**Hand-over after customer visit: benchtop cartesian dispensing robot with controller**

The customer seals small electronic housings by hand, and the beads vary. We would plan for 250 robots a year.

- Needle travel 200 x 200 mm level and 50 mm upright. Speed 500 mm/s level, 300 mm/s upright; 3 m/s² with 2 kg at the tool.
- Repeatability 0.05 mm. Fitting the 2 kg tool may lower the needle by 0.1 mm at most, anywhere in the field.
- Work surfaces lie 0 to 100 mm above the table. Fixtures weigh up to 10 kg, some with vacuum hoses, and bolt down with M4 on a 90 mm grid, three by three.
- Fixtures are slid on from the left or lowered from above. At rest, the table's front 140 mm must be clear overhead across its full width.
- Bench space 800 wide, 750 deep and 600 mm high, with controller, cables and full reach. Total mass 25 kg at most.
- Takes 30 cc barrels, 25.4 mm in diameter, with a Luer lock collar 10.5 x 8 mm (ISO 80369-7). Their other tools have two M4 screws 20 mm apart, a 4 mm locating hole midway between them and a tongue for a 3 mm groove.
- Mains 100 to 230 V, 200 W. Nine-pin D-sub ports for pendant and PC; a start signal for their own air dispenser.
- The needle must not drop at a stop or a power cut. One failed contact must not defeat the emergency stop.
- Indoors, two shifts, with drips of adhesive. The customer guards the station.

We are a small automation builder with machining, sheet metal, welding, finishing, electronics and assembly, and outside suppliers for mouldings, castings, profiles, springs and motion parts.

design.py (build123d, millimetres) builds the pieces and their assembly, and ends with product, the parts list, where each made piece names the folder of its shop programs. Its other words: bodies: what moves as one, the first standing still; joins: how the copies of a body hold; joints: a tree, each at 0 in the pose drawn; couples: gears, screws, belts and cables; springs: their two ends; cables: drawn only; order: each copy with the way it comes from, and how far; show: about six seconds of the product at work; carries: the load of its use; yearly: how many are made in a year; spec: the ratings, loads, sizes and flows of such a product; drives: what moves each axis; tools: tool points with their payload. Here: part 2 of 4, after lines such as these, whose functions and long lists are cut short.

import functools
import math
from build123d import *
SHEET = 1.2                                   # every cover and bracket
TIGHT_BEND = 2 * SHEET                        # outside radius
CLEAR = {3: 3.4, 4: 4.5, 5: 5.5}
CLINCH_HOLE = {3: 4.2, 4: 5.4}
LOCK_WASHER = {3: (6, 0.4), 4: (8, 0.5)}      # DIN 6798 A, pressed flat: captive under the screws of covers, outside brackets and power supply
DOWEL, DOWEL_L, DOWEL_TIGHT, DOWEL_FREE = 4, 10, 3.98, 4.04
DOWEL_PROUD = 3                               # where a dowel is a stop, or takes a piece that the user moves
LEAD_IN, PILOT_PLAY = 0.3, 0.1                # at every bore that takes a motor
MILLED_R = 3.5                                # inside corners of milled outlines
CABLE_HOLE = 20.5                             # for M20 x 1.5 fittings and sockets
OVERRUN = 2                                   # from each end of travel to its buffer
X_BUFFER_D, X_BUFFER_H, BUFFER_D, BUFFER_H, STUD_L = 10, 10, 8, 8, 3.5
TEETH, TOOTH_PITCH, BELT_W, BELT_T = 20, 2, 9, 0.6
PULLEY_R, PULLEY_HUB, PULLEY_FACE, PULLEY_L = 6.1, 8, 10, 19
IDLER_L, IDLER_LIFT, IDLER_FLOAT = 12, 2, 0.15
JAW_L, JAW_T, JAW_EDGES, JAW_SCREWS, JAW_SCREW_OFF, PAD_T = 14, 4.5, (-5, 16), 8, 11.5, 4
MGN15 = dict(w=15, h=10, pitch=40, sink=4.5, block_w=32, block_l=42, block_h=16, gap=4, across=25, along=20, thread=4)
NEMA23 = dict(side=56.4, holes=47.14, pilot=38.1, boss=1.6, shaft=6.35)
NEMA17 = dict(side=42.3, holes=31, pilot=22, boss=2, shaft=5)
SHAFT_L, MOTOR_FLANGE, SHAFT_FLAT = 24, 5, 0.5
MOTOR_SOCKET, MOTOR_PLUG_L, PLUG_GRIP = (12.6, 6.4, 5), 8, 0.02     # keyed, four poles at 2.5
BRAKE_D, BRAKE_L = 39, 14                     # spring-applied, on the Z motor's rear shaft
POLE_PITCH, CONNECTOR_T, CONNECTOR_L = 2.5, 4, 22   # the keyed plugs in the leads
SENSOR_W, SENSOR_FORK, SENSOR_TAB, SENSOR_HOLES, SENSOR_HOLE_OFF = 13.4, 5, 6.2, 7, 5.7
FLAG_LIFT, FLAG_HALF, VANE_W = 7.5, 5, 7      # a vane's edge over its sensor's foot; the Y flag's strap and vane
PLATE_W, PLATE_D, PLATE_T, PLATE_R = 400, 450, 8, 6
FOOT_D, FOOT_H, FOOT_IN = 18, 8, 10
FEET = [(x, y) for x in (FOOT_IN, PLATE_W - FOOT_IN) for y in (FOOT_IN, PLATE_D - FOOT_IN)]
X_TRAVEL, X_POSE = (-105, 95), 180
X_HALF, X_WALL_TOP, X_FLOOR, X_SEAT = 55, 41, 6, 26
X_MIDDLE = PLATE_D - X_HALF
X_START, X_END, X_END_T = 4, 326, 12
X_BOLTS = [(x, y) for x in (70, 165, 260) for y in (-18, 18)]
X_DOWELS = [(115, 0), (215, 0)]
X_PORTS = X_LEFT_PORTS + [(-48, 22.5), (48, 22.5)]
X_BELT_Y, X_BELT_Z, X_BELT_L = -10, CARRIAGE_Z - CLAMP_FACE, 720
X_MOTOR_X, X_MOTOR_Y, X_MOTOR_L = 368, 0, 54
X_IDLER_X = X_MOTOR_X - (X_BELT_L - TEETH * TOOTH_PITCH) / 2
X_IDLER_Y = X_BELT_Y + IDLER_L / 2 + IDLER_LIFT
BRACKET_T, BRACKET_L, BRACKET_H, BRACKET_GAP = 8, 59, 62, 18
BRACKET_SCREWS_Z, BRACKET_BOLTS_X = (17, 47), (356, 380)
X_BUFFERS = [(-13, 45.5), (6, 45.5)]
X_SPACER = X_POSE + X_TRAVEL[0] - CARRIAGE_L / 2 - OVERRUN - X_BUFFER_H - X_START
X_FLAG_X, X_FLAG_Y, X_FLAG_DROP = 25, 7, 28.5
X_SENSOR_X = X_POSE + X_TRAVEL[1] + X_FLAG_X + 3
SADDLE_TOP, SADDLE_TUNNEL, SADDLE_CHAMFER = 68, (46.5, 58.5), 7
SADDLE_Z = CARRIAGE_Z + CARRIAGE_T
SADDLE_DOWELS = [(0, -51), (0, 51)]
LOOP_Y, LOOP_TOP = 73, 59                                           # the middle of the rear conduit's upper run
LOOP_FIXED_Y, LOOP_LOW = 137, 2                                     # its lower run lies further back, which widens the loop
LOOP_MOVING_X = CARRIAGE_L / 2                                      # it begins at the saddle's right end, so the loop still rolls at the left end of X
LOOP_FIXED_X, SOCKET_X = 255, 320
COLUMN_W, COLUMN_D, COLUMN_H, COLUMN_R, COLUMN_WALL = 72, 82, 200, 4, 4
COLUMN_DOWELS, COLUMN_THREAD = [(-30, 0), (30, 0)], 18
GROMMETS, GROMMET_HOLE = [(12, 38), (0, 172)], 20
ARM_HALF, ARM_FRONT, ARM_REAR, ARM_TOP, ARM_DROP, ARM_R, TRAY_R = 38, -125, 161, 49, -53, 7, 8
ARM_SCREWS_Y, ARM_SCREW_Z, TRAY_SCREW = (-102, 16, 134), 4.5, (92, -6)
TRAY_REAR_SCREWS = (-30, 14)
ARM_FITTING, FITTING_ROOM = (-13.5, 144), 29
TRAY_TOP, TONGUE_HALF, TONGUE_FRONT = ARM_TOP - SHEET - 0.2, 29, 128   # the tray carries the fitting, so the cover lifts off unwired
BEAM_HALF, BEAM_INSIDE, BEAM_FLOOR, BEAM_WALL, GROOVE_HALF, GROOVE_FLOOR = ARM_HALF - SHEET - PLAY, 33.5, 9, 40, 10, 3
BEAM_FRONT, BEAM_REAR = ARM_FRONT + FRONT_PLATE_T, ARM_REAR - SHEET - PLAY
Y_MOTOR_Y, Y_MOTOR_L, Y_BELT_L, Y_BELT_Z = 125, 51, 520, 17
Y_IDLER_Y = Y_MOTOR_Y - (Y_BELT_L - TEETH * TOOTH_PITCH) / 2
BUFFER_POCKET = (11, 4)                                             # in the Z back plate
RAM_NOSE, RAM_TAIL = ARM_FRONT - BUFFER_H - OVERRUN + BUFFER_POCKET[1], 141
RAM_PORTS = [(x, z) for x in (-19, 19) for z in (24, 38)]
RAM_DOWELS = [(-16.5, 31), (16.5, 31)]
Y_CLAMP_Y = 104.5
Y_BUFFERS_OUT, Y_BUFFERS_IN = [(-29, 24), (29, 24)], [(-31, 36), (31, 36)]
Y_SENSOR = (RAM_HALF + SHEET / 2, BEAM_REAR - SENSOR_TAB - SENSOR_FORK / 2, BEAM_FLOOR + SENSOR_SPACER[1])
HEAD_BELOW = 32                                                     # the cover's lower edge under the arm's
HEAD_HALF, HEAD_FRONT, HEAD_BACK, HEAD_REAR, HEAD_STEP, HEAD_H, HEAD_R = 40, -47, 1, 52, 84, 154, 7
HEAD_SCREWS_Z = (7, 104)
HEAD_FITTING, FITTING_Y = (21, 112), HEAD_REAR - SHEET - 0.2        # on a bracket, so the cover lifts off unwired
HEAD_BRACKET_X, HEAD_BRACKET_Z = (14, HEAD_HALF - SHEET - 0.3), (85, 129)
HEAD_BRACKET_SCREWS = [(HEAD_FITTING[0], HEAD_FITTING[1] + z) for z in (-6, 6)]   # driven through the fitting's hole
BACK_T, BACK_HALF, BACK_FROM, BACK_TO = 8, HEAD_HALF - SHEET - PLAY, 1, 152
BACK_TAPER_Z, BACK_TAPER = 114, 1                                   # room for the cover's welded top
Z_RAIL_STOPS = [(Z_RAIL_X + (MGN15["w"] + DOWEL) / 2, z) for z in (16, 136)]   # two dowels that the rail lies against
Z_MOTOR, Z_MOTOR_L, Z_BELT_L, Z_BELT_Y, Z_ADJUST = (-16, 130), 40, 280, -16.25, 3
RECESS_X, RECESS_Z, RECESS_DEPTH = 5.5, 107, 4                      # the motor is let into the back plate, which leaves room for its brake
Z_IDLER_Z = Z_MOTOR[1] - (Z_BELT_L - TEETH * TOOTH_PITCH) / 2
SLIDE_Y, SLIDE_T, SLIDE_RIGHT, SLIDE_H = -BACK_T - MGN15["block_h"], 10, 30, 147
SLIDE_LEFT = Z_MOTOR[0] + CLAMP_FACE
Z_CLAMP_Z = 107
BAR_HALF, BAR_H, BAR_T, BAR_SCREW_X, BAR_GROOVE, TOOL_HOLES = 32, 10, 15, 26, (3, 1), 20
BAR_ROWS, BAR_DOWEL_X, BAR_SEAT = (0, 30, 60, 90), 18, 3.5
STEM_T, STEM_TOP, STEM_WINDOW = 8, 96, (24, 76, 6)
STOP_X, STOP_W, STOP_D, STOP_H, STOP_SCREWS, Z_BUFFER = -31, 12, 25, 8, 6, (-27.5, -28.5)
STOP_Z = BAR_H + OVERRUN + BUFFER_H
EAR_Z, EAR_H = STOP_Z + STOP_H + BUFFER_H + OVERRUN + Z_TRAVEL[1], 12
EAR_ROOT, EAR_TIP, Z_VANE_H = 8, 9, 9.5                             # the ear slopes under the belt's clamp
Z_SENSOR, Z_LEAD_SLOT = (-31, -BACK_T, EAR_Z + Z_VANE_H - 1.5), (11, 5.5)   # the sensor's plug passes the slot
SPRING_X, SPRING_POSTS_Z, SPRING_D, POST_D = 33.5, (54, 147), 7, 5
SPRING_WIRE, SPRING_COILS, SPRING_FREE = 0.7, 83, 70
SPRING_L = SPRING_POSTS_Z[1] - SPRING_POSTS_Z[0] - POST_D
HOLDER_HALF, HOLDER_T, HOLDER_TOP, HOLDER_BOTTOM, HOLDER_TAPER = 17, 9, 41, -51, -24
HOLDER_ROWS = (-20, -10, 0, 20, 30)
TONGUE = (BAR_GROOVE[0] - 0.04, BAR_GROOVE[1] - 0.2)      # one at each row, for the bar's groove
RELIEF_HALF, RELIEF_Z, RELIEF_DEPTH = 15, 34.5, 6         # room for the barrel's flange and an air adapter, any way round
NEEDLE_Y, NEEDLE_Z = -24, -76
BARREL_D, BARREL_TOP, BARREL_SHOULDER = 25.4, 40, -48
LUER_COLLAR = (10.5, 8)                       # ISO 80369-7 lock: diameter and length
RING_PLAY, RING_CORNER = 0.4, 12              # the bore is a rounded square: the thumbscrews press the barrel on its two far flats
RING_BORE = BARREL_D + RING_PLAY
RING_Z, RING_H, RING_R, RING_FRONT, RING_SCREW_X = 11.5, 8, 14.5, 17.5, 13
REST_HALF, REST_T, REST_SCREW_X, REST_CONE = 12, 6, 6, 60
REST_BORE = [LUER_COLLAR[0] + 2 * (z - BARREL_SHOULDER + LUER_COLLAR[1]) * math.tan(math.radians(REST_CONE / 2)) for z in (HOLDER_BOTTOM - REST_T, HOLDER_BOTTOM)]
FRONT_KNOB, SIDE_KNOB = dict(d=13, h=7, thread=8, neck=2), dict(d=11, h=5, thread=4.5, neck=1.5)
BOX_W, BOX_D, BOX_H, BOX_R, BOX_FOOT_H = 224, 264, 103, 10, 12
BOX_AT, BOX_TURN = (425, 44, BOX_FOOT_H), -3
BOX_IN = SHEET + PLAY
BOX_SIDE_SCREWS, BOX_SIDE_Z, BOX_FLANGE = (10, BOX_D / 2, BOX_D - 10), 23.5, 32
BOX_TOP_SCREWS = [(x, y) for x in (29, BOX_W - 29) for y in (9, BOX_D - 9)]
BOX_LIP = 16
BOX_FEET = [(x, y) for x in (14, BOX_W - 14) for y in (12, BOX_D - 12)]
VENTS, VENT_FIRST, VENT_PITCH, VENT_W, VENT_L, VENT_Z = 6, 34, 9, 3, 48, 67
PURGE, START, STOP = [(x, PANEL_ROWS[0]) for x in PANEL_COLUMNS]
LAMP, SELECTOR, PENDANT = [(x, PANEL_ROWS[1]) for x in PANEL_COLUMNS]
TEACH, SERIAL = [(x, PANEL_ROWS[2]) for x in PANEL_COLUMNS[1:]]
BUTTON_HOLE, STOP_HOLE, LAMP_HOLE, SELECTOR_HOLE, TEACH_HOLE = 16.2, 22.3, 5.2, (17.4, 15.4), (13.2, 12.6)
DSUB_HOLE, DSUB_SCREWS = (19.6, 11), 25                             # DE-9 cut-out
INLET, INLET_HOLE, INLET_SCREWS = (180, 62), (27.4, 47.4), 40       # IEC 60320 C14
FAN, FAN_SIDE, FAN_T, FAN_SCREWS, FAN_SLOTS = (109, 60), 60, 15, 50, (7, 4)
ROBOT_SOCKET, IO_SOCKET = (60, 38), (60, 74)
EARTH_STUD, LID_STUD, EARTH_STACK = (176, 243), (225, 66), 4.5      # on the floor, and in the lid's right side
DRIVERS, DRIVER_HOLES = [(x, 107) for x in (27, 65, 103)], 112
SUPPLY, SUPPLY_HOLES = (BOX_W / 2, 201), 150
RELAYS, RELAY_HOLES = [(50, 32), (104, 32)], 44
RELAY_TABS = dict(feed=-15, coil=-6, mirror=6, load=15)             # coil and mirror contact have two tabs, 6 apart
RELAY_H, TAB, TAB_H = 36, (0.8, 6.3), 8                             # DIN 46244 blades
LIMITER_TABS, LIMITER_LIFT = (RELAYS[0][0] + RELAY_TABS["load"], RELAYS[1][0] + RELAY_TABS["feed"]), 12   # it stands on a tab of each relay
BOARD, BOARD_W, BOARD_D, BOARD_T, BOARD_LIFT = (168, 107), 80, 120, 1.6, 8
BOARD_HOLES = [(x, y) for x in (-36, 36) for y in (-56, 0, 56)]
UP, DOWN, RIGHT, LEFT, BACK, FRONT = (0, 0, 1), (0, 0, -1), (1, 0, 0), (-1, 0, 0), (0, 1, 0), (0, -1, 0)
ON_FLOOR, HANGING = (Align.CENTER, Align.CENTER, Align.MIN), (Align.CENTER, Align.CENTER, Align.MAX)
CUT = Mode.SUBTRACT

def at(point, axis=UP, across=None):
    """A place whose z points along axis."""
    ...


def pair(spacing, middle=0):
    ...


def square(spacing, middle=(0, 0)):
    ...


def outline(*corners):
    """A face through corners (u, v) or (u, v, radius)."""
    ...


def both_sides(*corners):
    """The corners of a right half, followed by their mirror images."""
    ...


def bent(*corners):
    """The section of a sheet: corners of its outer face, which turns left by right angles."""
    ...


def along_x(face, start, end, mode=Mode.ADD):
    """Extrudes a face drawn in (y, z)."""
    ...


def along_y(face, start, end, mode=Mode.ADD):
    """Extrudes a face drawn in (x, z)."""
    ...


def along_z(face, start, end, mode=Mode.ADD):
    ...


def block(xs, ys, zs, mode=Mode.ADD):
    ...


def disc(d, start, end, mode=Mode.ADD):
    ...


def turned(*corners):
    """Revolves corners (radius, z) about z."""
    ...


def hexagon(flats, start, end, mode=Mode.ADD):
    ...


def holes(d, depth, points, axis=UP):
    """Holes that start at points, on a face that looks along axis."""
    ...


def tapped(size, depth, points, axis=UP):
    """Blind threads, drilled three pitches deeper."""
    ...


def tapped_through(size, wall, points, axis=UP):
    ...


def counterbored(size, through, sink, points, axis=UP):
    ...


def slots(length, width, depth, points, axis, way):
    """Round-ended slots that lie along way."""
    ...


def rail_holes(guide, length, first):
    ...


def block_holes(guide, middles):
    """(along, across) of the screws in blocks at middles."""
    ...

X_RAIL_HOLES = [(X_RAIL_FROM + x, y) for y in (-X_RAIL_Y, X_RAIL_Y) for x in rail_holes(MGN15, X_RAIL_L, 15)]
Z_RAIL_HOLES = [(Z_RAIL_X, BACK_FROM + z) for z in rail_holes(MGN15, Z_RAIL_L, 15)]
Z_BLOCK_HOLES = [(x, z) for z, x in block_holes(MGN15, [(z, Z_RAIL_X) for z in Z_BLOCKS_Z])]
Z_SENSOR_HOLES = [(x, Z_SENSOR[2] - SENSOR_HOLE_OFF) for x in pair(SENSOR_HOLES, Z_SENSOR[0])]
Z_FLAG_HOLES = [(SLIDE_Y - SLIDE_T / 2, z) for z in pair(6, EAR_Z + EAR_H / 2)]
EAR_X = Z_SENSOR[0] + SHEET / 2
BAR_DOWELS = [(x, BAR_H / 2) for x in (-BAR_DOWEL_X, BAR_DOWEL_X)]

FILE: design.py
def make_arm_tray():
    """Bottom and rear wall of the arm, with a flange inside each side of the cover and a tongue under its top for the conduit's fitting."""
    front, flange_end, top = COLUMN_D / 2 + 0.5, TRAY_SCREW[0] + 8, TRAY_TOP
    with BuildPart() as tray:
        along_x(bent((flange_end, ARM_DROP), (ARM_REAR, ARM_DROP, TRAY_R), (ARM_REAR, top)), -BEAM_HALF, BEAM_HALF)
        along_y(outline(*both_sides((BEAM_HALF, ARM_DROP - 1), (BEAM_HALF, top, ARM_R - SHEET))), front, ARM_REAR + 1, Mode.INTERSECT)
        block(pair(2 * (TONGUE_HALF + SHEET)), (ARM_REAR - SHEET, ARM_REAR), (top - 3, top), CUT)
        along_x(bent((ARM_REAR, top - 4), (ARM_REAR, top, TIGHT_BEND), (TONGUE_FRONT, top)), -TONGUE_HALF, TONGUE_HALF)
        holes(CABLE_HOLE, SHEET, [(*ARM_FITTING, top)])
        along_y(bent(*both_sides((-BEAM_HALF, -0.5), (-BEAM_HALF, ARM_DROP, TIGHT_BEND))), front, flange_end)
        for xs in ((-BEAM_HALF, -BEAM_HALF + 3.5), (BEAM_HALF - 3.5, BEAM_HALF)):   # bend reliefs
            block(xs, (flange_end, flange_end + 2), (ARM_DROP, ARM_DROP + SHEET), CUT)
        holes(CLINCH_HOLE[3], 2 * BEAM_HALF, [(BEAM_HALF, *TRAY_SCREW)], RIGHT)
        holes(CLEAR[3], SHEET, [(x, ARM_REAR, ARM_SCREW_Z) for x in TRAY_REAR_SCREWS], BACK)
    return tray.part


# ================================================================ head and Z axis
def make_z_back_plate():
    with BuildPart() as plate:
        along_y(outline(*both_sides((BACK_HALF, BACK_FROM), (BACK_HALF, BACK_TAPER_Z), (BACK_HALF - BACK_TAPER, BACK_TO))), -BACK_T, 0)
        face = lambda points: [(x, -BACK_T, z) for x, z in points]
        along_y(outline((-BACK_HALF, BACK_TO), (-BACK_HALF, RECESS_Z), (RECESS_X, RECESS_Z, MILLED_R), (RECESS_X, BACK_TO)), -RECESS_DEPTH, 0, CUT)
        holes(*BUFFER_POCKET, [(x, 0, z + HEAD_BELOW) for x, z in Y_BUFFERS_IN], BACK)
        counterbored(5, BACK_T, 5.3, face((x, z + HEAD_BELOW) for x, z in RAM_PORTS), FRONT)
        holes(DOWEL_FREE, BACK_T, face((x, z + HEAD_BELOW) for x, z in RAM_DOWELS), FRONT)
        holes(DOWEL_TIGHT, BACK_T, face(Z_RAIL_STOPS), FRONT)
        tapped_through(3, BACK_T, face(Z_RAIL_HOLES + Z_SENSOR_HOLES + HEAD_BRACKET_SCREWS), FRONT)
        tapped_through(4, BACK_T, face([(Z_MOTOR[0], Z_IDLER_Z), (SPRING_X, SPRING_POSTS_Z[1])]), FRONT)
        holes(CLEAR[3], BACK_T, face((x, STOP_Z + STOP_H / 2) for x in pair(STOP_SCREWS, STOP_X)), FRONT)
        slots(*Z_LEAD_SLOT, BACK_T, [Z_SENSOR], FRONT, RIGHT)
        pilot = NEMA17["pilot"] + 2 * PILOT_PLAY                        # NEMA 17 face; the motor slides to tension the belt
        slots(pilot + Z_ADJUST, pilot, BACK_T, face([Z_MOTOR]), FRONT, UP)
        chamfer(plate.edges(Select.LAST).group_by(Axis.Y)[-1], LEAD_IN)
        slots(CLEAR[3] + Z_ADJUST, CLEAR[3], BACK_T, face(square(NEMA17["holes"], Z_MOTOR)), FRONT, UP)
        for side in (LEFT, RIGHT):
            tapped(3, 6.5, [(side[0] * BACK_HALF, -BACK_T / 2, z) for z in HEAD_SCREWS_Z], side)
    return plate.part


def make_z_slide():
    """The crossbar takes the tool bar; it and the left ear meet the buffers; the right ear takes the spring."""
    low, high = pair(10, SPRING_POSTS_Z[0])
    with BuildPart() as slide:
        along_y(outline((-BAR_HALF, 0), (SLIDE_RIGHT, 0), (SLIDE_RIGHT, low, MILLED_R), (SPRING_X + 4.5, low), (SPRING_X + 4.5, high), (SLIDE_RIGHT, high, MILLED_R),
                        (SLIDE_RIGHT, SLIDE_H), (SLIDE_LEFT, SLIDE_H), (SLIDE_LEFT, EAR_Z + EAR_ROOT, MILLED_R), (EAR_X + EAR_TIP, EAR_Z + EAR_H), (EAR_X, EAR_Z + EAR_H),
                        (EAR_X, EAR_Z), (SLIDE_LEFT, EAR_Z, MILLED_R), (SLIDE_LEFT, BAR_H, MILLED_R), (-BAR_HALF, BAR_H)), -SLIDE_T, 0)
        counterbored(3, SLIDE_T, 3.5, [(x, -SLIDE_T, z) for x, z in Z_BLOCK_HOLES], FRONT)
        tapped_through(4, SLIDE_T, [(x, -SLIDE_T, BAR_H / 2) for x in (-BAR_SCREW_X, BAR_SCREW_X)] + [(SPRING_X, -SLIDE_T, SPRING_POSTS_Z[0])], FRONT)
        holes(DOWEL_TIGHT, SLIDE_T, [(x, -SLIDE_T, z) for x, z in BAR_DOWELS], FRONT)
        tapped(3, 9, [(SLIDE_LEFT, Z_BELT_Y - JAW_SCREW_OFF - SLIDE_Y, z) for z in pair(JAW_SCREWS, Z_CLAMP_Z)], LEFT)
        tapped(3, 6.5, [(EAR_X, y - SLIDE_Y, z) for y, z in Z_FLAG_HOLES], LEFT)
    return slide.part


def make_z_stop():
    with BuildPart() as stop:
        block(pair(STOP_W), (-STOP_D, 0), (0, STOP_H))
        tapped_through(3, STOP_H, [(Z_BUFFER[0] - STOP_X, Z_BUFFER[1] + BACK_T, STOP_H)])
        tapped(3, 9.5, [(x, 0, STOP_H / 2) for x in pair(STOP_SCREWS)], BACK)
    return stop.part


def make_z_flag():
    with BuildPart() as flag:
        front, tip = SLIDE_Y - SLIDE_T, -BACK_T - FLAG_LIFT
        along_x(outline((front, 0, 1), (tip, 0, 1), (tip, Z_VANE_H, 1), (SLIDE_Y, Z_VANE_H), (SLIDE_Y, EAR_H, 1), (front, EAR_H, 1)), -SHEET, 0)
        holes(CLEAR[3], SHEET, [(0, y, z - EAR_Z) for y, z in Z_FLAG_HOLES], RIGHT)
    return flag.part


def make_balance_spring():
    with BuildPart() as spring:
        disc(SPRING_D, 0, SPRING_L)
        disc(SPRING_D - 2 * SPRING_WIRE, 0, SPRING_L, CUT)
    return spring.part


def make_tool_bar():
    """The tool face: two M4, 20 apart, a groove and a dowel. With Z down, two screws set the stem a row lower or higher. Origin: the face's middle."""
    stem_front, seat = BAR_T - STEM_T, BAR_T - BAR_SEAT
    with BuildPart() as bar:
        block((-BAR_HALF, BAR_HALF), (0, BAR_T), pair(BAR_H))
        block((-BAR_HALF, BAR_HALF), (stem_front, BAR_T), (0, STEM_TOP))
        with BuildSketch(Plane.XZ.offset(-BAR_T)):
            with Locations((0, (BAR_H / 2 + STEM_TOP) / 2)):
                RectangleRounded(*STEM_WINDOW)
        extrude(amount=STEM_T, mode=CUT)
        block((-BAR_HALF, BAR_HALF), (0, BAR_GROOVE[1]), pair(BAR_GROOVE[0]), CUT)
        counterbored(4, BAR_T, seat, [(x, 0, z) for x in (-BAR_SCREW_X, BAR_SCREW_X) for z in BAR_ROWS], FRONT)
        holes(DOWEL_FREE, DOWEL_PROUD + 1.5, [(x, BAR_T, z) for x, _ in BAR_DOWELS for z in BAR_ROWS], BACK)
        tapped_through(4, BAR_T, [(x, 0, 0) for x in pair(TOOL_HOLES)], FRONT)
        holes(DOWEL_TIGHT, BAR_T, [(0, 0, 0)], FRONT)
    return bar.part


def make_head_bracket():
    """Carries the upper conduit's fitting on the back plate, and closes the notch in the head's rear wall"""
    (left, right), (x, z) = HEAD_BRACKET_X, HEAD_FITTING
    with BuildPart() as bracket:
        along_z(bent((left, 0), (right, 0, TIGHT_BEND), (right, FITTING_Y, TIGHT_BEND), (x - FITTING_ROOM / 2 - 1, FITTING_Y)), *HEAD_BRACKET_Z)
        holes(CABLE_HOLE, SHEET, [(x, FITTING_Y, z)], BACK)
        holes(CLEAR[3], SHEET, [(u, 0, v) for u, v in HEAD_BRACKET_SCREWS], FRONT)
    return bracket.part


def make_head_cover():
    """One U round the front; above the arm its sides reach back over the motor."""
    with BuildPart() as cover:
        along_z(bent(*both_sides((-HEAD_HALF, HEAD_REAR), (-HEAD_HALF, HEAD_FRONT, HEAD_R))), 0, HEAD_H)
        side = outline((HEAD_FRONT - 1, 0), (HEAD_BACK, 0), (HEAD_BACK, HEAD_STEP, 1.5), (HEAD_REAR, HEAD_STEP), (HEAD_REAR, HEAD_H, TIGHT_BEND), (HEAD_FRONT - 1, HEAD_H))
        along_x(side, -HEAD_HALF - 1, HEAD_HALF + 1, Mode.INTERSECT)
        block(pair(2 * BAR_HALF + 1.4), (HEAD_FRONT, HEAD_FRONT + SHEET), (0, BAR_H + OVERRUN + BUFFER_H / 4 + 0.5), CUT)
        holes(CLEAR[3], 2 * HEAD_HALF, [(HEAD_HALF, -BACK_T / 2, z) for z in HEAD_SCREWS_Z], RIGHT)
    return cover.part


def make_head_cap():
    """Top and rear wall of the head, welded into the cover."""
    half, front = HEAD_HALF - SHEET, HEAD_FRONT + SHEET
    with BuildPart() as cap:
        along_x(bent((HEAD_REAR, HEAD_STEP), (HEAD_REAR, HEAD_H, TIGHT_BEND), (front, HEAD_H)), -half, half)
        along_z(outline(*both_sides((half, front, HEAD_R - SHEET), (half, HEAD_REAR + 1))), 0, HEAD_H + 1, Mode.INTERSECT)
        left, top = HEAD_FITTING[0] - FITTING_ROOM / 2, HEAD_FITTING[1] + FITTING_ROOM / 2
        along_y(outline((left, HEAD_STEP), (half, HEAD_STEP), (half, top), (left, top, 3)), HEAD_REAR - SHEET, HEAD_REAR, CUT)
    return cap.part


def make_holder_plate():
    """Its rows of holes set the needle's height; at each, a tongue and a dowel's hole bring it back to the same place."""
    with BuildPart() as plate:
        along_y(outline(*both_sides((REST_HALF, HOLDER_BOTTOM), (HOLDER_HALF, HOLDER_TAPER), (HOLDER_HALF, HOLDER_TOP, 3))), -HOLDER_T, 0)
        for z in HOLDER_ROWS:
            block((-HOLDER_HALF, HOLDER_HALF), (0, TONGUE[1]), pair(TONGUE[0], z))
        along_y(outline(*both_sides((RELIEF_HALF, RELIEF_Z, MILLED_R), (RELIEF_HALF, HOLDER_TOP))), -HOLDER_T, RELIEF_DEPTH - HOLDER_T, CUT)
        counterbored(4, HOLDER_T + TONGUE[1], 4.5, [(x, -HOLDER_T, z) for x in pair(TOOL_HOLES) for z in HOLDER_ROWS], FRONT)
        holes(DOWEL_FREE, DOWEL_PROUD + 2.5, [(0, TONGUE[1], z) for z in HOLDER_ROWS], BACK)
        counterbored(3, HOLDER_T, 3.5, [(x, 0, RING_Z) for x in (-RING_SCREW_X, RING_SCREW_X)], BACK)
        tapped(3, 8, [(x, -HOLDER_T / 2, HOLDER_BOTTOM) for x in (-REST_SCREW_X, REST_SCREW_X)], DOWN)
    return plate.part


def make_holder_ring():
    """Takes a 30 cc barrel; two thumbscrews press it into the vee of the bore's rear and left flats. Origin: the barrel's axis."""
    back = -HOLDER_T - NEEDLE_Y
    with BuildPart() as ring:
        along_z(outline(*both_sides((HOLDER_HALF, -RING_FRONT, RING_R), (HOLDER_HALF, back))), *pair(RING_H))
        with BuildSketch():
            with Locations((RING_PLAY / 2, -RING_PLAY / 2)):
                RectangleRounded(RING_BORE, RING_BORE, RING_CORNER)
        extrude(amount=RING_H / 2, both=True, mode=CUT)
        chamfer(ring.faces().sort_by(Axis.Z)[-1].inner_wires()[0].edges(), LEAD_IN)
        tapped_through(4, RING_FRONT, [(0, -RING_FRONT, 0)], FRONT)
        tapped_through(4, HOLDER_HALF, [(HOLDER_HALF, 0, 0)], RIGHT)
        tapped(3, 5.5, [(x, back, 0) for x in (-RING_SCREW_X, RING_SCREW_X)], BACK)
    return ring.part


def make_holder_rest():
    """The rim of the barrel's Luer collar stands in its cone, which centres the needle. Origin: the barrel's axis, on top."""
    with BuildPart() as rest:
        disc(2 * REST_HALF, -REST_T, 0)
        block((-REST_HALF, REST_HALF), (0, -NEEDLE_Y), (-REST_T, 0))
        Cone(REST_BORE[0] / 2, REST_BORE[1] / 2, REST_T, align=HANGING, mode=CUT)
        counterbored(3, REST_T, 3.3, [(x, -NEEDLE_Y - HOLDER_T / 2, -REST_T) for x in (-REST_SCREW_X, REST_SCREW_X)], DOWN)
    return rest.part


def thumbscrew(d, h, thread, neck):
    """M4, knurled. Origin: its tip."""
    under, r = thread + neck, d / 2
    with BuildPart() as screw:
        turned((0, 0), (1.5, 0), (2, 0.5), (2, thread), (1.5, thread), (1.5, under), (r - 0.6, under), (r, under + 0.6),
               (r, under + h - 0.6), (r - 0.6, under + h), (0, under + h))
    return screw.part


def make_front_thumbscrew():
    return thumbscrew(**FRONT_KNOB)


def make_side_thumbscrew():
    return thumbscrew(**SIDE_KNOB)


# ================================================================ control box
def make_box_chassis():
    """Floor, front and rear panel, with flanges for the lid."""
    left, right, top = BOX_IN, BOX_W - BOX_IN, BOX_H - BOX_IN
    lip, corner = (BOX_R + 4, BOX_W - BOX_R - 4), TIGHT_BEND + 1.6
    with BuildPart() as chassis:
        along_x(bent((BOX_LIP, top), (0, top, TIGHT_BEND), (0, 0, TIGHT_BEND), (BOX_D, 0, TIGHT_BEND), (BOX_D, top, TIGHT_BEND), (BOX_D - BOX_LIP, top)), left, right)
        for ends in ((left, lip[0]), (lip[1], right)):                  # the panels' upper corners stand upright beside the lips
            block(ends, (0, BOX_D), (top - corner, top), CUT)
        for edge, inward in ((left, 1), (right, -1)):
            ear = outline((edge, top - 2 * BOX_R), (edge, top, BOX_R - BOX_IN), (edge + inward * (BOX_R + 1), top), (edge + inward * (BOX_R + 1), top - 2 * BOX_R))
            for ys in ((0, SHEET), (BOX_D - SHEET, BOX_D)):
                block(sorted((edge, edge + inward * BOX_R)), ys, (top - 2 * BOX_R, top), CUT)
                along_y(ear, *ys)
            block(sorted((edge, edge + inward * corner)), (0, BOX_D), (0, corner), CUT)   # corner reliefs
        along_y(bent((left, BOX_FLANGE), (left, 0, TIGHT_BEND), (right, 0, TIGHT_BEND), (right, BOX_FLANGE)), corner, BOX_D - corner)
        holes(CLINCH_HOLE[3], BOX_W, [(BOX_W, y, BOX_SIDE_Z) for y in BOX_SIDE_SCREWS], RIGHT)
        holes(CLINCH_HOLE[3], SHEET, [(*p, top) for p in BOX_TOP_SCREWS])

        floor = lambda points: [(x, y, SHEET) for x, y in points]
        holes(CLINCH_HOLE[4], SHEET, floor(BOX_FEET + DRIVER_SCREWS))
        holes(CLINCH_HOLE[3], SHEET, floor(BOARD_POSTS + RELAY_SCREWS))
        holes(CLEAR[3], SHEET, floor(SUPPLY_SCREWS))
        holes(4, SHEET, floor([EARTH_STUD]))

        with BuildSketch(Plane.XZ):                                     # front panel
            with Locations(PURGE, START):
                Circle(BUTTON_HOLE / 2)
            with Locations(STOP):
                Circle(STOP_HOLE / 2)
            with Locations(LAMP):
                Circle(LAMP_HOLE / 2)
            with Locations(SELECTOR):
                Rectangle(*SELECTOR_HOLE)
            with Locations(TEACH):
                Rectangle(*TEACH_HOLE)
            with Locations(PENDANT, SERIAL):
                RectangleRounded(*DSUB_HOLE, 2)
                with GridLocations(DSUB_SCREWS, 0, 2, 1):
                    Circle(1.55)
        extrude(amount=-SHEET, mode=CUT)

        with BuildSketch(Plane.XZ.offset(-BOX_D)):                      # rear panel
            with Locations(ROBOT_SOCKET, IO_SOCKET):
                Circle(CABLE_HOLE / 2)
            with Locations(INLET):
                RectangleRounded(*INLET_HOLE, 1)
                with GridLocations(INLET_SCREWS, 0, 2, 1):
                    Circle(CLINCH_HOLE[3] / 2)
            with Locations(FAN):
                with GridLocations(FAN_SCREWS, FAN_SCREWS, 2, 2):
                    Circle(CLEAR[3] / 2)
                for k in range(-3, 4):
                    with Locations((FAN_SLOTS[0] * k, 0)):
                        SlotOverall(FAN_SIDE - 6 - 2 * k * k, FAN_SLOTS[1], rotation=90)
        extrude(amount=SHEET, mode=CUT)
    return chassis.part


def make_box_lid():
    with BuildPart() as lid:
        along_y(bent((BOX_W, 0), (BOX_W, BOX_H, BOX_R), (0, BOX_H, BOX_R), (0, 0)), 0, BOX_D)
        along_x(outline((0, 0, TIGHT_BEND), (BOX_D, 0, TIGHT_BEND), (BOX_D, BOX_H + 1), (0, BOX_H + 1)), -1, BOX_W + 1, Mode.INTERSECT)
        holes(CLEAR[3], BOX_W, [(BOX_W, y, BOX_SIDE_Z) for y in BOX_SIDE_SCREWS], RIGHT)
        holes(CLEAR[3], SHEET, [(*p, BOX_H) for p in BOX_TOP_SCREWS])
        holes(4, SHEET, [(BOX_W, *LID_STUD)], RIGHT)
        slots(VENT_L, VENT_W, BOX_W, [(BOX_W, VENT_FIRST + k * VENT_PITCH, VENT_Z) for k in range(VENTS)], RIGHT, UP)
    return lid.part


def make_motion_board():
    with BuildPart() as board:
        Box(BOARD_W, BOARD_D, BOARD_T, align=ON_FLOOR)
        holes(3.2, BOARD_T, [(*p, BOARD_T) for p in BOARD_HOLES])
    return board.part


DRIVER_SCREWS = [(x, y) for x, middle in DRIVERS for y in pair(DRIVER_HOLES, middle)]
SUPPLY_SCREWS = [(x, y) for x in pair(SUPPLY_HOLES, SUPPLY[0]) for y in pair(36, SUPPLY[1])]
RELAY_SCREWS = [(x, y) for middle, y in RELAYS for x in pair(RELAY_HOLES, middle)]
BOARD_POSTS = [(BOARD[0] + x, BOARD[1] + y) for x, y in BOARD_HOLES]


# ================================================================ bought parts
@functools.cache
def screw(standard, d, length):
    with BuildPart() as part:
        if standard == "ISO4762":
            head, top = {3: 5.5, 4: 7, 5: 8.5}[d] / 2, d
            turned((0, -length), (d / 2, -length), (d / 2, 0), (head, 0), (head, d - 0.3), (head - 0.3, d), (0, d))
        elif standard == "ISO7380":
            head, top = 0.95 * d, 0.55 * d
            turned((0, -length), (d / 2, -length), (d / 2, 0), (head, 0), (head, 0.15 * top), (0.78 * head, 0.66 * top), (0.45 * head, top), (0, top))
        elif standard == "ISO10642":
            top = 0
            turned((0, -length), (d / 2, -length), (d / 2, -0.62 * d), (1.12 * d, 0), (0, 0))
        else:
            top = 0
            disc(d, -length, 0)
        hexagon(d * (0.8 if standard == "ISO4762" else 0.6 if standard != "ISO4026" else 0.5), top - 0.4 * d, top, CUT)
    return part.part


@functools.cache
def lock_washer_screw(d, length):
    """A button screw whose thread is rolled under a toothed washer, which so stays on it. The teeth are left off"""
    (outside, thickness), button = LOCK_WASHER[d], screw(BUTTON, d, length)
    with BuildPart() as part:
        disc(outside, 0, thickness)
        with Locations((0, 0, thickness)):
            add(button)
    return part.part


def ring(outside, bore, start, end):
    with BuildPart() as part:
        disc(outside, start, end)
        disc(bore, start, end, CUT)
    return part.part


def nut(flats, bore, height):
    with BuildPart() as part:
        hexagon(flats, 0, height)
        disc(bore, 0, height, CUT)
    return part.part


def locking_nut():
    with BuildPart() as part:
        hexagon(5.5, 0, 2.4)
        disc(5.2, 2.4, 4)
        disc(3, 0, 4, CUT)
    return part.part


def pin(d, length):
    with BuildPart() as part:
        disc(d, 0, length)
        chamfer(part.edges().filter_by(GeomType.CIRCLE), 0.4)
    return part.part


def clinch_nut(d):
    outside, height = {3: (6.3, 1.5), 4: (7.9, 2)}[d]
    with BuildPart() as part:
        turned((d / 2, -0.9), (CLINCH_HOLE[d] / 2, -0.9), (CLINCH_HOLE[d] / 2, 0), (outside / 2, 0), (outside / 2, height), (d / 2, height))
    return part.part


def e_clip():
    with BuildPart() as clip:
        disc(7, 0, 0.6)
        disc(3.2, 0, 0.6, CUT)
        block((0, 4), pair(2.7), (0, 0.6), CUT)
    return clip.part


def rail_section(guide, more=0):
    w, h = guide["w"] / 2 + more, guide["h"]
    return outline(*both_sides((w, -more), (w, h - 3.4), (w - 0.9, h - 2.5), (w, h - 1.6), (w, h + more)))


def guide_rail(guide, length, first):
    with BuildPart() as rail:
        along_x(rail_section(guide), 0, length)
        places = [(x, 0, guide["h"]) for x in rail_holes(guide, length, first)]
        holes(3.5, guide["h"], places)
        holes(6, guide["sink"], places)
    return rail.part


def guide_block(guide):
    with BuildPart() as part:
        block(pair(guide["block_l"]), pair(guide["block_w"]), (guide["gap"], guide["block_h"]))
        along_x(rail_section(guide, 0.03), *pair(guide["block_l"]), CUT)
        holes(3, guide["thread"] + 0.2, [(*p, guide["block_h"]) for p in block_holes(guide, [(0, 0)])])
    return part.part


def motor_plug(less=0):
    """A rib keys it; its socket is less by the grip. Origin: on the socket's floor."""
    with BuildPart() as plug:
        block(pair(MOTOR_SOCKET[0] - 2 - less), pair(MOTOR_SOCKET[1] - 2 - less), (0, MOTOR_PLUG_L))
        block((2, 3.5), (0, MOTOR_SOCKET[1] / 2 - 0.4), (0, MOTOR_PLUG_L))
    return plug.part


def line_connector(poles):
    """A keyed, latching plug in its socket, in a lead that runs along z. The pair is drawn as one"""
    width = POLE_PITCH * poles - 0.5
    with BuildPart() as connector:
        block(pair(width), pair(CONNECTOR_T), pair(CONNECTOR_L))
        block(pair(width + 1.6), pair(CONNECTOR_T + 1.6), (-CONNECTOR_L / 2, 2))
        block(pair(2), (0, CONNECTOR_T / 2 + 1), (0, 7))
    return connector.part


def stepper_case(frame, length, socket, rear_shaft=False):
    """The face lies at z = 0; socket is the place of its plug, on the +x side."""
    half, bolts, cavity = frame["side"] / 2, square(frame["holes"]), motor_plug(PLUG_GRIP)
    with BuildPart() as case:
        Box(2 * half, 2 * half, length, align=HANGING)
        chamfer(case.edges().filter_by(Axis.Z), 2 if frame is NEMA23 else 4)
        if frame is NEMA23:
            with Locations(*[(x * 1.1, y * 1.1, -MOTOR_FLANGE) for x, y in bolts]):
                Box(13.5, 13.5, length, align=HANGING, mode=CUT)
            holes(CLEAR[4], MOTOR_FLANGE, [(*p, 0) for p in bolts])
        else:
            holes(3, 5.5, [(*p, 0) for p in bolts])
        disc(frame["pilot"], 0, frame["boss"])
        with Locations(socket):
            block(*map(pair, MOTOR_SOCKET[:2]), (-1, MOTOR_SOCKET[2]))
            add(cavity, mode=CUT)
        disc(frame["shaft"] + 0.06, -length if rear_shaft else 3 - length, frame["boss"], CUT)
        disc(frame["pilot"] + 0.4, -length + 9.95, -9.95, CUT)
    return case.part


def stepper_rotor(frame, length, rear_shaft=False):
    r = frame["shaft"] / 2
    with BuildPart() as rotor:
        disc(2 * r, 3.5 - length - BRAKE_L * rear_shaft, SHAFT_L)
        disc(frame["pilot"], -length + 10, -10)
        block((r - SHAFT_FLAT, r), (-r, r), (4, SHAFT_L), CUT)
        block((-r, r), (r - SHAFT_FLAT, r), (4, SHAFT_L), CUT)
    return rotor.part


def motor_brake():
    """Its springs grip a disc on the motor's rear shaft until 24 V lifts them. Coil, springs and disc are drawn as one"""
    with BuildPart() as brake:
        disc(BRAKE_D, -BRAKE_L, 0)
        disc(NEMA17["shaft"] + 0.06, 3 - BRAKE_L, 0, CUT)
    return brake.part

def tooth_grooves(start, end):
    with PolarLocations(PULLEY_R, TEETH):
        with Locations((0, 0, start)):
            Cylinder(0.7, end - start, align=ON_FLOOR, mode=CUT)


def pulley(bore):
    """The hub, with two set screws along +x and +y, stands on z = 0."""
    with BuildPart() as part:
        turned((bore / 2, 0), (8, 0), (8, PULLEY_HUB), (PULLEY_R, PULLEY_HUB), (PULLEY_R, PULLEY_L - 1), (8, PULLEY_L - 1), (8, PULLEY_L), (bore / 2, PULLEY_L))
        tooth_grooves(PULLEY_HUB, PULLEY_HUB + PULLEY_FACE)
        holes(3, 7, [(8, 0, PULLEY_HUB / 2)], RIGHT)
        holes(3, 7, [(0, 8, PULLEY_HUB / 2)], BACK)
    return part.part


def idler():
    with BuildPart() as part:
        seat = 8.988 / 2                                                # the bearings are pressed in
        turned((seat, 0), (7.5, 0), (7.5, 1), (PULLEY_R, 1), (PULLEY_R, IDLER_L - 1), (7.5, IDLER_L - 1), (7.5, IDLER_L), (seat, IDLER_L),
               (seat, IDLER_L - 4), (3.9, IDLER_L - 4), (3.9, 4), (seat, 4))
        tooth_grooves(1, IDLER_L - 1)
    return part.part


def belt(length):
    """An endless belt from the pulley at the origin toward +x; its teeth are left off"""
    span = (length - TEETH * TOOTH_PITCH) / 2
    with BuildPart() as part:
        with BuildSketch():
            with Locations((span / 2, 0)):
                SlotCenterToCenter(span, 2 * (PULLEY_R + BELT_T))
                SlotCenterToCenter(span, 2 * PULLEY_R, mode=CUT)
        extrude(amount=BELT_W / 2, both=True)
    return part.part


def photo_sensor():
    """The flag passes along x; the tab lies toward +x."""
    with BuildPart() as sensor:
        block(pair(SENSOR_FORK), pair(SENSOR_W), (0, 12))
        block(pair(SENSOR_FORK), pair(6), (6, 12), CUT)
        block((SENSOR_FORK / 2, SENSOR_FORK / 2 + SENSOR_TAB), pair(SENSOR_W), (0, 3))
        holes(3.2, 3, [(SENSOR_HOLE_OFF, y, 3) for y in pair(SENSOR_HOLES)])
    return sensor.part


def buffer(d, height, stud):
    with BuildPart() as part:
        turned((0, -STUD_L), (stud / 2, -STUD_L), (stud / 2, 0), (d / 2, 0), (d / 2, height, 0.6), (0, height))
    return part.part


def hex_spacer():
    with BuildPart() as part:
        hexagon(7, 0, X_SPACER)
        disc(4, -STUD_L, 0)
        holes(4, 6, [(0, 0, X_SPACER)])
    return part.part


def spring_post():
    """Its head keeps the spring's loop on."""
    with BuildPart() as post:
        turned((0, -6), (2, -6), (2, 0), (POST_D / 2, 0), (POST_D / 2, 12), (3.5, 12), (3.5, 14.5), (0, 14.5))
        hexagon(2.5, 12, 14.5, CUT)
    return post.part


def rubber_foot(height):
    with BuildPart() as foot:
        turned((2.1, 0), (FOOT_D / 2, 0), (FOOT_D / 2 - 1, -height, 2.5), (4.5, -height), (4.5, -4), (2.1, -4))
    return foot.part


def conduit_fitting():
    """M20 x 1.5, for conduit of 14. The insert that grips the leads is left off"""
    with BuildPart() as fitting:
        turned((7.1, -6.5), (10, -6.5), (10, 0), (11, 0), (11, 7), (12.3, 7), (12.3, 21, 4), (7.1, 21))
        hexagon(24, 0, 6)
        disc(14.2, -6.5, 21, CUT)
    return fitting.part


def grommet():
    with BuildPart() as part:
        r = GROMMET_HOLE / 2
        turned((7.5, 1.5), (r + 1.5, 1.5), (r + 1.5, 0), (r, 0), (r, -COLUMN_WALL), (r + 0.7, -COLUMN_WALL), (r, -COLUMN_WALL - 1.5), (7.5, -COLUMN_WALL - 1.5))
    return part.part


def round_socket():
    """M20 x 1.5 panel socket; a plug's coupling ring goes over its front."""
    with BuildPart() as socket:
        turned((0, -16), (7, -16), (7, -7), (10, -7), (10, 0), (12.5, 0), (12.5, 2), (9, 2), (9, 10), (7.5, 10), (7.5, 3), (0, 3))
    return socket.part


def round_plug():
    with BuildPart() as plug:
        turned((0, 3), (7.4, 3), (7.4, 10), (9, 10), (9, 3), (11.5, 3), (11.5, 15), (9.5, 15), (9.5, 30), (6, 40), (0, 40))
    return plug.part


def barrel():
    """30 cc, with a Luer lock. Origin: its shoulder."""
    r, top, collar, drop = BARREL_D / 2, BARREL_TOP - BARREL_SHOULDER, LUER_COLLAR[0] / 2, -LUER_COLLAR[1]
    with BuildPart() as part:
        with BuildSketch(Plane.XY.offset(top)):
            Ellipse(20, r + 1)
        extrude(amount=-2)
        turned((0, -10), (2, -10), (2, -2), (4, -2), (4, drop), (collar, drop), (collar, 0), (8, 0), (r, 3), (r, top), (0, top))
        revolve(Plane.XZ * outline((0, -10), (1, -10), (1, 1), (7, 1.5), (r - 1.4, 4.5), (r - 1.4, top), (0, top)), Axis.Z, mode=CUT)
    return part.part


def piston():
    r = BARREL_D / 2 - 1.4
    with BuildPart() as part:
        turned((0, 0), (6, 0.5), (r, 4), (r, 16), (r - 0.8, 16), (r - 0.8, 4.6), (5.6, 1.5), (0, 1))
    return part.part


def dispensing_tip():
    """22 gauge, tapered; its hub screws into the barrel's Luer lock."""
    end = NEEDLE_Z - BARREL_SHOULDER
    with BuildPart() as tip:
        turned((2, -2.5), (4, -2.5), (4, -8), (3.5, -8), (3.2, -16), (0.7, end), (0.2, end), (2, -15))
    return tip.part


def push_button(bezel):
    """A 16 mm switch; bezel is its width and height, or its diameter."""
    with BuildPart() as button:
        if len(bezel) == 2:
            block(pair(bezel[0]), pair(bezel[1]), (0, 5))
            block(pair(bezel[0] - 2.8), pair(bezel[1] - 2.8), (2, 5), CUT)
        else:
            disc(bezel[0], 0, 5)
            disc(bezel[0] - 2.8, 2, 5, CUT)
        disc(16, -12, 0)
        disc(14, -26, -12)
    return button.part


def button_lens(bezel):
    with BuildPart() as lens:
        if len(bezel) == 2:
            block(pair(bezel[0] - 3), pair(bezel[1] - 3), (2, 8))
        else:
            disc(bezel[0] - 3, 2, 8)
        fillet(lens.edges().group_by(Axis.Z)[-1], 1.2)
    return lens.part


def stop_collar():
    """With its two contacts inside the shank."""
    with BuildPart() as collar:
        turned((0, -42), (10, -42), (10, -10), (11, -10), (11, 0), (18.5, 0), (18.5, 1.5), (12, 2.5), (12, 5), (8, 5), (8, 2), (0, 2))
    return collar.part


def stop_knob():
    with BuildPart() as knob:
        turned((0, 2), (7.95, 2), (7.95, 8), (14, 8), (14, 15, 3), (6, 18), (0, 18))
    return knob.part


def snap_in(bezel, hole, depth):
    """A flanged body with a barb on each side, for a panel of 1.2."""
    w, h = hole[0] / 2 - 0.1, hole[1] / 2 - 0.1
    block(pair(bezel[0]), pair(bezel[1]), (0, 2))
    block((-w, w), (-h, h), (-depth, 0))
    along_y(outline(*both_sides((w, -SHEET - 5), (w + 0.5, -SHEET))), -2, 2)


def program_selector():
    with BuildPart() as selector:
        snap_in((20, 18), SELECTOR_HOLE, 26)
        with GridLocations(8, 12, 2, 2):
            with Locations((0, 0, 2)):
                Box(5, 2.5, 1.5, align=ON_FLOOR)
        with GridLocations(8, 0, 2, 1):
            with Locations((0, 0, 2)):
                Box(4, 5, 0.8, align=HANGING, mode=CUT)
    return selector.part


def teach_switch():
    with BuildPart() as switch:
        snap_in((15.5, 15), TEACH_HOLE, 16)
        block(pair(9.2), pair(10.2), (0, 2), CUT)
    return switch.part


def teach_rocker():
    with BuildPart() as rocker:
        along_x(outline((-5, 0), (5, 0), (5, 4.5), (0, 2.6), (-5, 2.2)), -4.5, 4.5)
    return rocker.part


def power_lamp():
    with BuildPart() as lamp:
        turned((0, -12), (2.2, -12), (2.5, -5), (2.95, -SHEET), (2.5, -SHEET), (2.5, 0), (3.2, 0), (3.2, 0.8), (1.8, 1), (1.8, 3, 1.5), (0, 3))
    return lamp.part


def dsub_shell(grow):
    return outline(*both_sides((7.4 + grow, -4 - grow, 2), (8.6 + grow, 4 + grow, 2)))


def dsub_socket():
    """DE-9; its flange lies behind the panel."""
    with BuildPart() as socket:
        block(pair(30.8), pair(12.5), (-SHEET - 1, -SHEET))
        along_z(dsub_shell(0.3), -10, 4.5)
        along_z(dsub_shell(-0.3), 0, 4.5, CUT)
        for x in pair(DSUB_SCREWS):
            block(pair(5.4, x), pair(5.4), (-SHEET - 4, -SHEET))
        holes(3, 4, [(x, 0, -SHEET) for x in pair(DSUB_SCREWS)])
    return socket.part


def dsub_insert():
    with BuildPart() as insert:
        along_z(dsub_shell(-0.3), 0, 4.4)
        holes(1.1, 3, [(2.77 * k, 1.42, 4.4) for k in range(-2, 3)] + [(2.77 * (k + 0.5), -1.42, 4.4) for k in range(-2, 2)])
    return insert.part


def jack_screw():
    with BuildPart() as part:
        hexagon(4.75, 0, 4.8)
        disc(3, -5, 0)
        holes(2.4, 3.5, [(0, 0, 4.8)])
    return part.part


def mains_inlet():
    with BuildPart() as inlet:
        along_z(outline(*both_sides((15, -25, 2), (25, 0, 4), (15, 25, 2))), 0, 3)
        along_z(outline(*both_sides(*[(INLET_HOLE[0] / 2 - 0.2, y, 1.5) for y in pair(INLET_HOLE[1] - 0.4)])), -24, 0)
        along_z(outline(*both_sides((12, -22), (12, -10), (7.5, -5.5))), -13, 3, CUT)
        for x, y in ((-7, -16), (7, -16), (0, -12)):
            block(pair(2, x), pair(4, y), (-13, 0))
        block(pair(22), (-3, 4), (3, 4))
        block(pair(16), (9, 20), (3, 6))
        holes(CLEAR[3], 3, [(x, 0, 3) for x in pair(INLET_SCREWS)])
    return inlet.part


def fan_frame():
    """Frame and wheel as one"""
    with BuildPart() as frame:
        with BuildSketch():
            RectangleRounded(FAN_SIDE, FAN_SIDE, 4)
            Circle(FAN_SIDE / 2 - 1.5, mode=CUT)
        extrude(amount=FAN_T)
        disc(24, 0, 2)
        with PolarLocations(FAN_SIDE / 4 + 4, 4):
            Box(20, 3, 2, align=ON_FLOOR)
        disc(24, 2, FAN_T - 1)
        with PolarLocations(19.5, 7):
            with Locations((0, 0, FAN_T / 2 + 0.5)):
                Box(16, 12, 1, rotation=(40, 0, 0))
        holes(3.5, FAN_T, [(*p, FAN_T) for p in square(FAN_SCREWS)])
    return frame.part


def stepper_driver():
    """118 x 75.5 x 34, standing on its edge, with its two terminal plugs on top."""
    with BuildPart() as driver:
        block((-17, 17), pair(118), (0, 3))
        block((-17, 7), pair(103), (3, 75.5))
        for z in range(11, 76, 8):
            block((7, 17), pair(103), (z, z + 2))
        for y in (-24, 24):
            block((-12, 0), pair(32, y), (75.5, 84))
        holes(CLEAR[4], 3, [(0, y, 3) for y in pair(DRIVER_HOLES)])
    return driver.part


def power_supply():
    """194 x 55 x 26; mains terminals at the right end, 24 V at the left."""
    with BuildPart() as supply:
        block(pair(166), pair(55), (0, 26))
        block(pair(194), pair(55), (0, 6))
        for x in pair(178):
            block(pair(12, x), pair(40), (6, 18))
        holes(3, 6, [(x - SUPPLY[0], y - SUPPLY[1], 0) for x, y in SUPPLY_SCREWS], DOWN)
    return supply.part


def power_relay():
    with BuildPart() as relay:
        block(pair(34), pair(26), (0, RELAY_H))
        block(pair(RELAY_HOLES + 8), pair(10), (0, 2))
        for x in (RELAY_TABS["feed"], *pair(6, RELAY_TABS["coil"]), *pair(6, RELAY_TABS["mirror"]), RELAY_TABS["load"]):
            block(pair(TAB[0], x), pair(TAB[1]), (RELAY_H, RELAY_H + TAB_H))
        holes(CLEAR[3], 2, [(x, 0, 2) for x in pair(RELAY_HOLES)])
    return relay.part


def inrush_limiter():
    """A disc on two stiff, sleeved leads, whose push-on terminals grip the relays' tabs. Origin: the disc's middle, with y up."""
    mouth, crimp = 1 - TAB_H - LIMITER_LIFT, 4 - LIMITER_LIFT
    with BuildPart() as limiter:
        disc(15, *pair(5))
        fillet(limiter.edges().filter_by(GeomType.CIRCLE), 2)
        for x in pair(LIMITER_TABS[1] - LIMITER_TABS[0]):
            block(pair(3, x), (mouth, crimp), pair(7.6))
            block(pair(TAB[0] - PLUG_GRIP, x), (mouth, -LIMITER_LIFT), pair(TAB[1]), CUT)
            foot = Vector(x, crimp - 2)
            with Locations(at(foot, tuple(-foot), UP)):
                Cylinder(1, foot.length - 4, align=ON_FLOOR)
    return limiter.part


def earth_lug():
    with BuildPart() as lug:
        disc(8.5, 0, 0.8)
        block((0, 14), pair(4), (0, 0.8))
        block((8, 14), pair(4), (0.8, 3.5))
        disc(4.3, 0, 0.8, CUT)
    return lug.part


# ================================================================ places
X_AXIS = Pos(0, X_MIDDLE, FOOT_H + PLATE_T)
SADDLE = X_AXIS * Pos(X_POSE, 0, 0)
COLUMN = SADDLE * Pos(0, 0, SADDLE_TOP)
ARM = COLUMN * Pos(0, 0, COLUMN_H)
HEAD = ARM * Pos(0, RAM_NOSE, -HEAD_BELOW)
TOOL = HEAD * Pos(0, SLIDE_Y - SLIDE_T - BAR_T, BAR_H / 2)
SYRINGE = TOOL * Pos(0, NEEDLE_Y, BARREL_SHOULDER)
BOX = Pos(*BOX_AT) * Rot(0, 0, BOX_TURN)

MOTORS = [X_AXIS * at((X_MOTOR_X, X_MOTOR_Y, X_BELT_Z), FRONT, UP), ARM * at((0, Y_MOTOR_Y, 0), UP, FRONT),
          HEAD * at((Z_MOTOR[0], -RECESS_DEPTH, Z_MOTOR[1]), FRONT, RIGHT)]
X_SOCKET = at(((NEMA23["side"] + MOTOR_SOCKET[1]) / 2, 0, 6 - X_MOTOR_L), UP, FRONT)   # it lies along the motor's top
Y_SOCKET, Z_SOCKET = at((NEMA23["side"] / 2, 0, 10 - Y_MOTOR_L), RIGHT), at((NEMA17["side"] / 2, 0, -14), RIGHT)
MOTOR_PLUGS = [MOTORS[1] * Y_SOCKET, MOTORS[2] * Z_SOCKET, MOTORS[0] * X_SOCKET]
TEETH_FROM_HUB = PULLEY_HUB + PULLEY_FACE / 2
PULLEYS = [MOTORS[0] * at((0, 0, X_MOTOR_Y - X_BELT_Y + TEETH_FROM_HUB), DOWN, BACK), MOTORS[1] * Pos(0, 0, Y_BELT_Z - TEETH_FROM_HUB),
           MOTORS[2] * at((0, 0, TEETH_FROM_HUB - RECESS_DEPTH - Z_BELT_Y), DOWN, BACK)]
PINS = [X_AXIS * at((X_IDLER_X, X_IDLER_Y, X_BELT_Z), FRONT), ARM * Pos(0, Y_IDLER_Y, BEAM_FLOOR), HEAD * at((Z_MOTOR[0], -BACK_T, Z_IDLER_Z), FRONT)]
BEARINGS = [p * Pos(0, 0, IDLER_LIFT + z) for p in PINS for z in (0, IDLER_L - 4)]
CLAMPS = [SADDLE * Pos(0, X_BELT_Y, X_BELT_Z + PULLEY_R), ARM * at((PULLEY_R, Y_CLAMP_Y, Y_BELT_Z), RIGHT, BACK),
          HEAD * at((Z_MOTOR[0] + PULLEY_R, Z_BELT_Y, Z_CLAMP_Z), RIGHT, UP)]
SENSORS = [X_AXIS * Pos(X_SENSOR_X, X_FLAG_Y, X_FLOOR), ARM * at(Y_SENSOR, UP, BACK), HEAD * at(Z_SENSOR, FRONT, DOWN)]
X_SPACERS = [X_AXIS * at((X_START, *p), RIGHT) for p in X_BUFFERS]
X_STOPS = [*[p * Pos(0, 0, X_SPACER) for p in X_SPACERS], *[X_AXIS * at((X_END, *p), LEFT) for p in X_BUFFERS]]
BUFFERS = [*[ARM * at((x, BEAM_FRONT, z), BACK) for x, z in Y_BUFFERS_OUT], *[ARM * at((x, ARM_FRONT, z), FRONT) for x, z in Y_BUFFERS_IN],
           HEAD * at((*Z_BUFFER, STOP_Z), DOWN), HEAD * at((*Z_BUFFER, STOP_Z + STOP_H), UP)]
FITTINGS = [X_AXIS * at((LOOP_FIXED_X, LOOP_FIXED_Y, LOOP_LOW), LEFT, UP), SADDLE * at((LOOP_MOVING_X, LOOP_Y, LOOP_TOP), LEFT, UP),
            ARM * Pos(*ARM_FITTING, TRAY_TOP), HEAD * at((HEAD_FITTING[0], FITTING_Y, HEAD_FITTING[1]), BACK)]
beside_y_motor = lambda side, z: ARM * at((side * 32.3, 116, z), BACK, (0, 0, -side))
MOTOR_CONNECTOR = beside_y_motor(-1, -44.5)                             # each lies open when its cover is off
SENSOR_CONNECTORS = [X_AXIS * at((280, 80, 12), FRONT), beside_y_motor(1, -28), beside_y_motor(-1, -32), HEAD * at((-9, 10, Z_SENSOR[2]), RIGHT)]
BRAKE_CONNECTORS = [beside_y_motor(-1, -22), HEAD * at((4, 25, 96), RIGHT)]
LIMITER = (sum(LIMITER_TABS) / 2, RELAYS[0][1], SHEET + RELAY_H + TAB_H + LIMITER_LIFT)
front_panel = lambda spot: BOX * at((spot[0], 0, spot[1]), FRONT)
rear_panel = lambda spot: BOX * at((spot[0], BOX_D, spot[1]), BACK, LEFT)
box_floor = lambda spot: BOX * Pos(*spot, SHEET)
behind = lambda place: place * at((0, 0, -SHEET), DOWN)
SOCKETS = [X_AXIS * at((SOCKET_X, LOOP_FIXED_Y, LOOP_LOW), RIGHT, UP), rear_panel(ROBOT_SOCKET), rear_panel(IO_SOCKET)]
STUDS = [BOX * Pos(*EARTH_STUD, 0), BOX * at((BOX_W, *LID_STUD), LEFT, FRONT)]
EARTHS = [STUDS[0] * Pos(0, 0, SHEET), STUDS[0] * at((0, 0, SHEET + EARTH_STACK), UP, LEFT), STUDS[1] * Pos(0, 0, SHEET)]   # washer, lug and nut at each
FAN_NUTS = [behind(rear_panel(FAN)) * Pos(*p, FAN_T) for p in square(FAN_SCREWS)]
PLATE_FOOT_PLACES, BOX_FOOT_PLACES = [Pos(*p, FOOT_H) for p in FEET], [BOX * Pos(*p, 0) for p in BOX_FEET]
THUMBSCREWS = [TOOL * Pos(0, NEEDLE_Y, RING_Z) * at(Vector(way) * (BARREL_D / 2), way) for way in (FRONT, RIGHT)]
ROUND_BEZEL, SQUARE_BEZEL = (18,), (18, 22)


def spots(frame, points, axis=UP):
    return [frame * at(p, axis) for p in points]


def level(points, z):
    return [(*p, z) for p in points]


DOWELS = {                                                              # by the piece that they are pressed into
    "Work plate-1": spots(X_AXIS, level(X_DOWELS, -DOWEL_L / 2)),
    "X carriage-1": spots(SADDLE, level(SADDLE_DOWELS, SADDLE_Z - DOWEL_L / 2)),
    "Column-1": spots(COLUMN, level(COLUMN_DOWELS, -DOWEL_L / 2)) + spots(ARM, level(COLUMN_DOWELS, -DOWEL_L / 2)),
    "Y ram-1": spots(ARM, [(x, RAM_NOSE - DOWEL_L / 2, z) for x, z in RAM_DOWELS], BACK),
    "Z back plate-1": spots(HEAD, [(x, -BACK_T - DOWEL_PROUD, z) for x, z in Z_RAIL_STOPS], BACK),
    "Z slide-1": spots(HEAD, [(x, SLIDE_Y - SLIDE_T - DOWEL_PROUD, z) for x, z in BAR_DOWELS], BACK),
    "Tool bar-1": spots(TOOL, [(0, -DOWEL_PROUD, 0)], BACK),
}
M3_CLINCH = ([ARM * at((s * (BEAM_HALF - SHEET), *TRAY_SCREW), (-s, 0, 0)) for s in (-1, 1)]
             + [BOX * at((x, y, BOX_SIDE_Z), way) for x, way in ((BOX_IN + SHEET, RIGHT), (BOX_W - BOX_IN - SHEET, LEFT)) for y in BOX_SIDE_SCREWS]
             + spots(BOX, level(BOX_TOP_SCREWS, BOX_H - BOX_IN - SHEET), DOWN) + spots(BOX, level(RELAY_SCREWS, 0), DOWN)
             + [behind(rear_panel(INLET) * Pos(x, 0, 0)) for x in pair(INLET_SCREWS)])
M4_CLINCH = spots(BOX, level(BOX_FEET, SHEET)) + spots(BOX, level(DRIVER_SCREWS, 0), DOWN)

# Every screw: what it fastens, its body, its kind and its places. Set screws, idler pins and all screws under the robot's covers get threadlocker.
CAP, BUTTON, SUNK, SET, LOCKING = "ISO4762", "ISO7380", "ISO10642", "ISO4026", "button screw with a captive toothed lock washer"
set_screws = lambda k, frame: [PULLEYS[k] * at(Vector(way) * (frame["shaft"] / 2 - SHAFT_FLAT + 5) + Vector(0, 0, PULLEY_HUB / 2), way) for way in (RIGHT, BACK)]
sensor_screws = lambda k: spots(SENSORS[k], [(SENSOR_HOLE_OFF, y, 3) for y in pair(SENSOR_HOLES)])
nema23_screws = lambda k: spots(MOTORS[k], level(square(NEMA23["holes"]), -MOTOR_FLANGE), DOWN)
clamp_screws = lambda k, z, axis: spots(CLAMPS[k], [(x, JAW_SCREW_OFF, z) for x in pair(JAW_SCREWS)], axis)
SCREWS = {
    "plate feet": ("base", (BUTTON, 4, 10), [p * at((0, 0, -4), DOWN) for p in PLATE_FOOT_PLACES]),
    "X body": ("base", (CAP, 5, 12), spots(X_AXIS, level(X_BOLTS, X_FLOOR))),
    "X rails": ("base", (CAP, 3, 12), spots(X_AXIS, level(X_RAIL_HOLES, X_SEAT + MGN15["h"] - MGN15["sink"]))),
    "bracket to end plate": ("base", (CAP, 4, 16), spots(X_AXIS, [(X_END + 4.5, X_MOTOR_Y - BRACKET_T / 2, z) for z in BRACKET_SCREWS_Z], LEFT)),
    "bracket to work plate": ("base", (CAP, 4, 16), spots(X_AXIS, [(x, X_MOTOR_Y - BRACKET_T / 2, -PLATE_T) for x in BRACKET_BOLTS_X], DOWN)),
    "X end plate": ("base", (CAP, 4, 16), spots(X_AXIS, [(X_END + X_END_T - 4.5, *p) for p in X_PORTS], RIGHT)),
    "X motor": ("base", (CAP, 4, 12), nema23_screws(0)),
    "X pulley": ("X rotor", (SET, 3, 5), set_screws(0, NEMA23)),
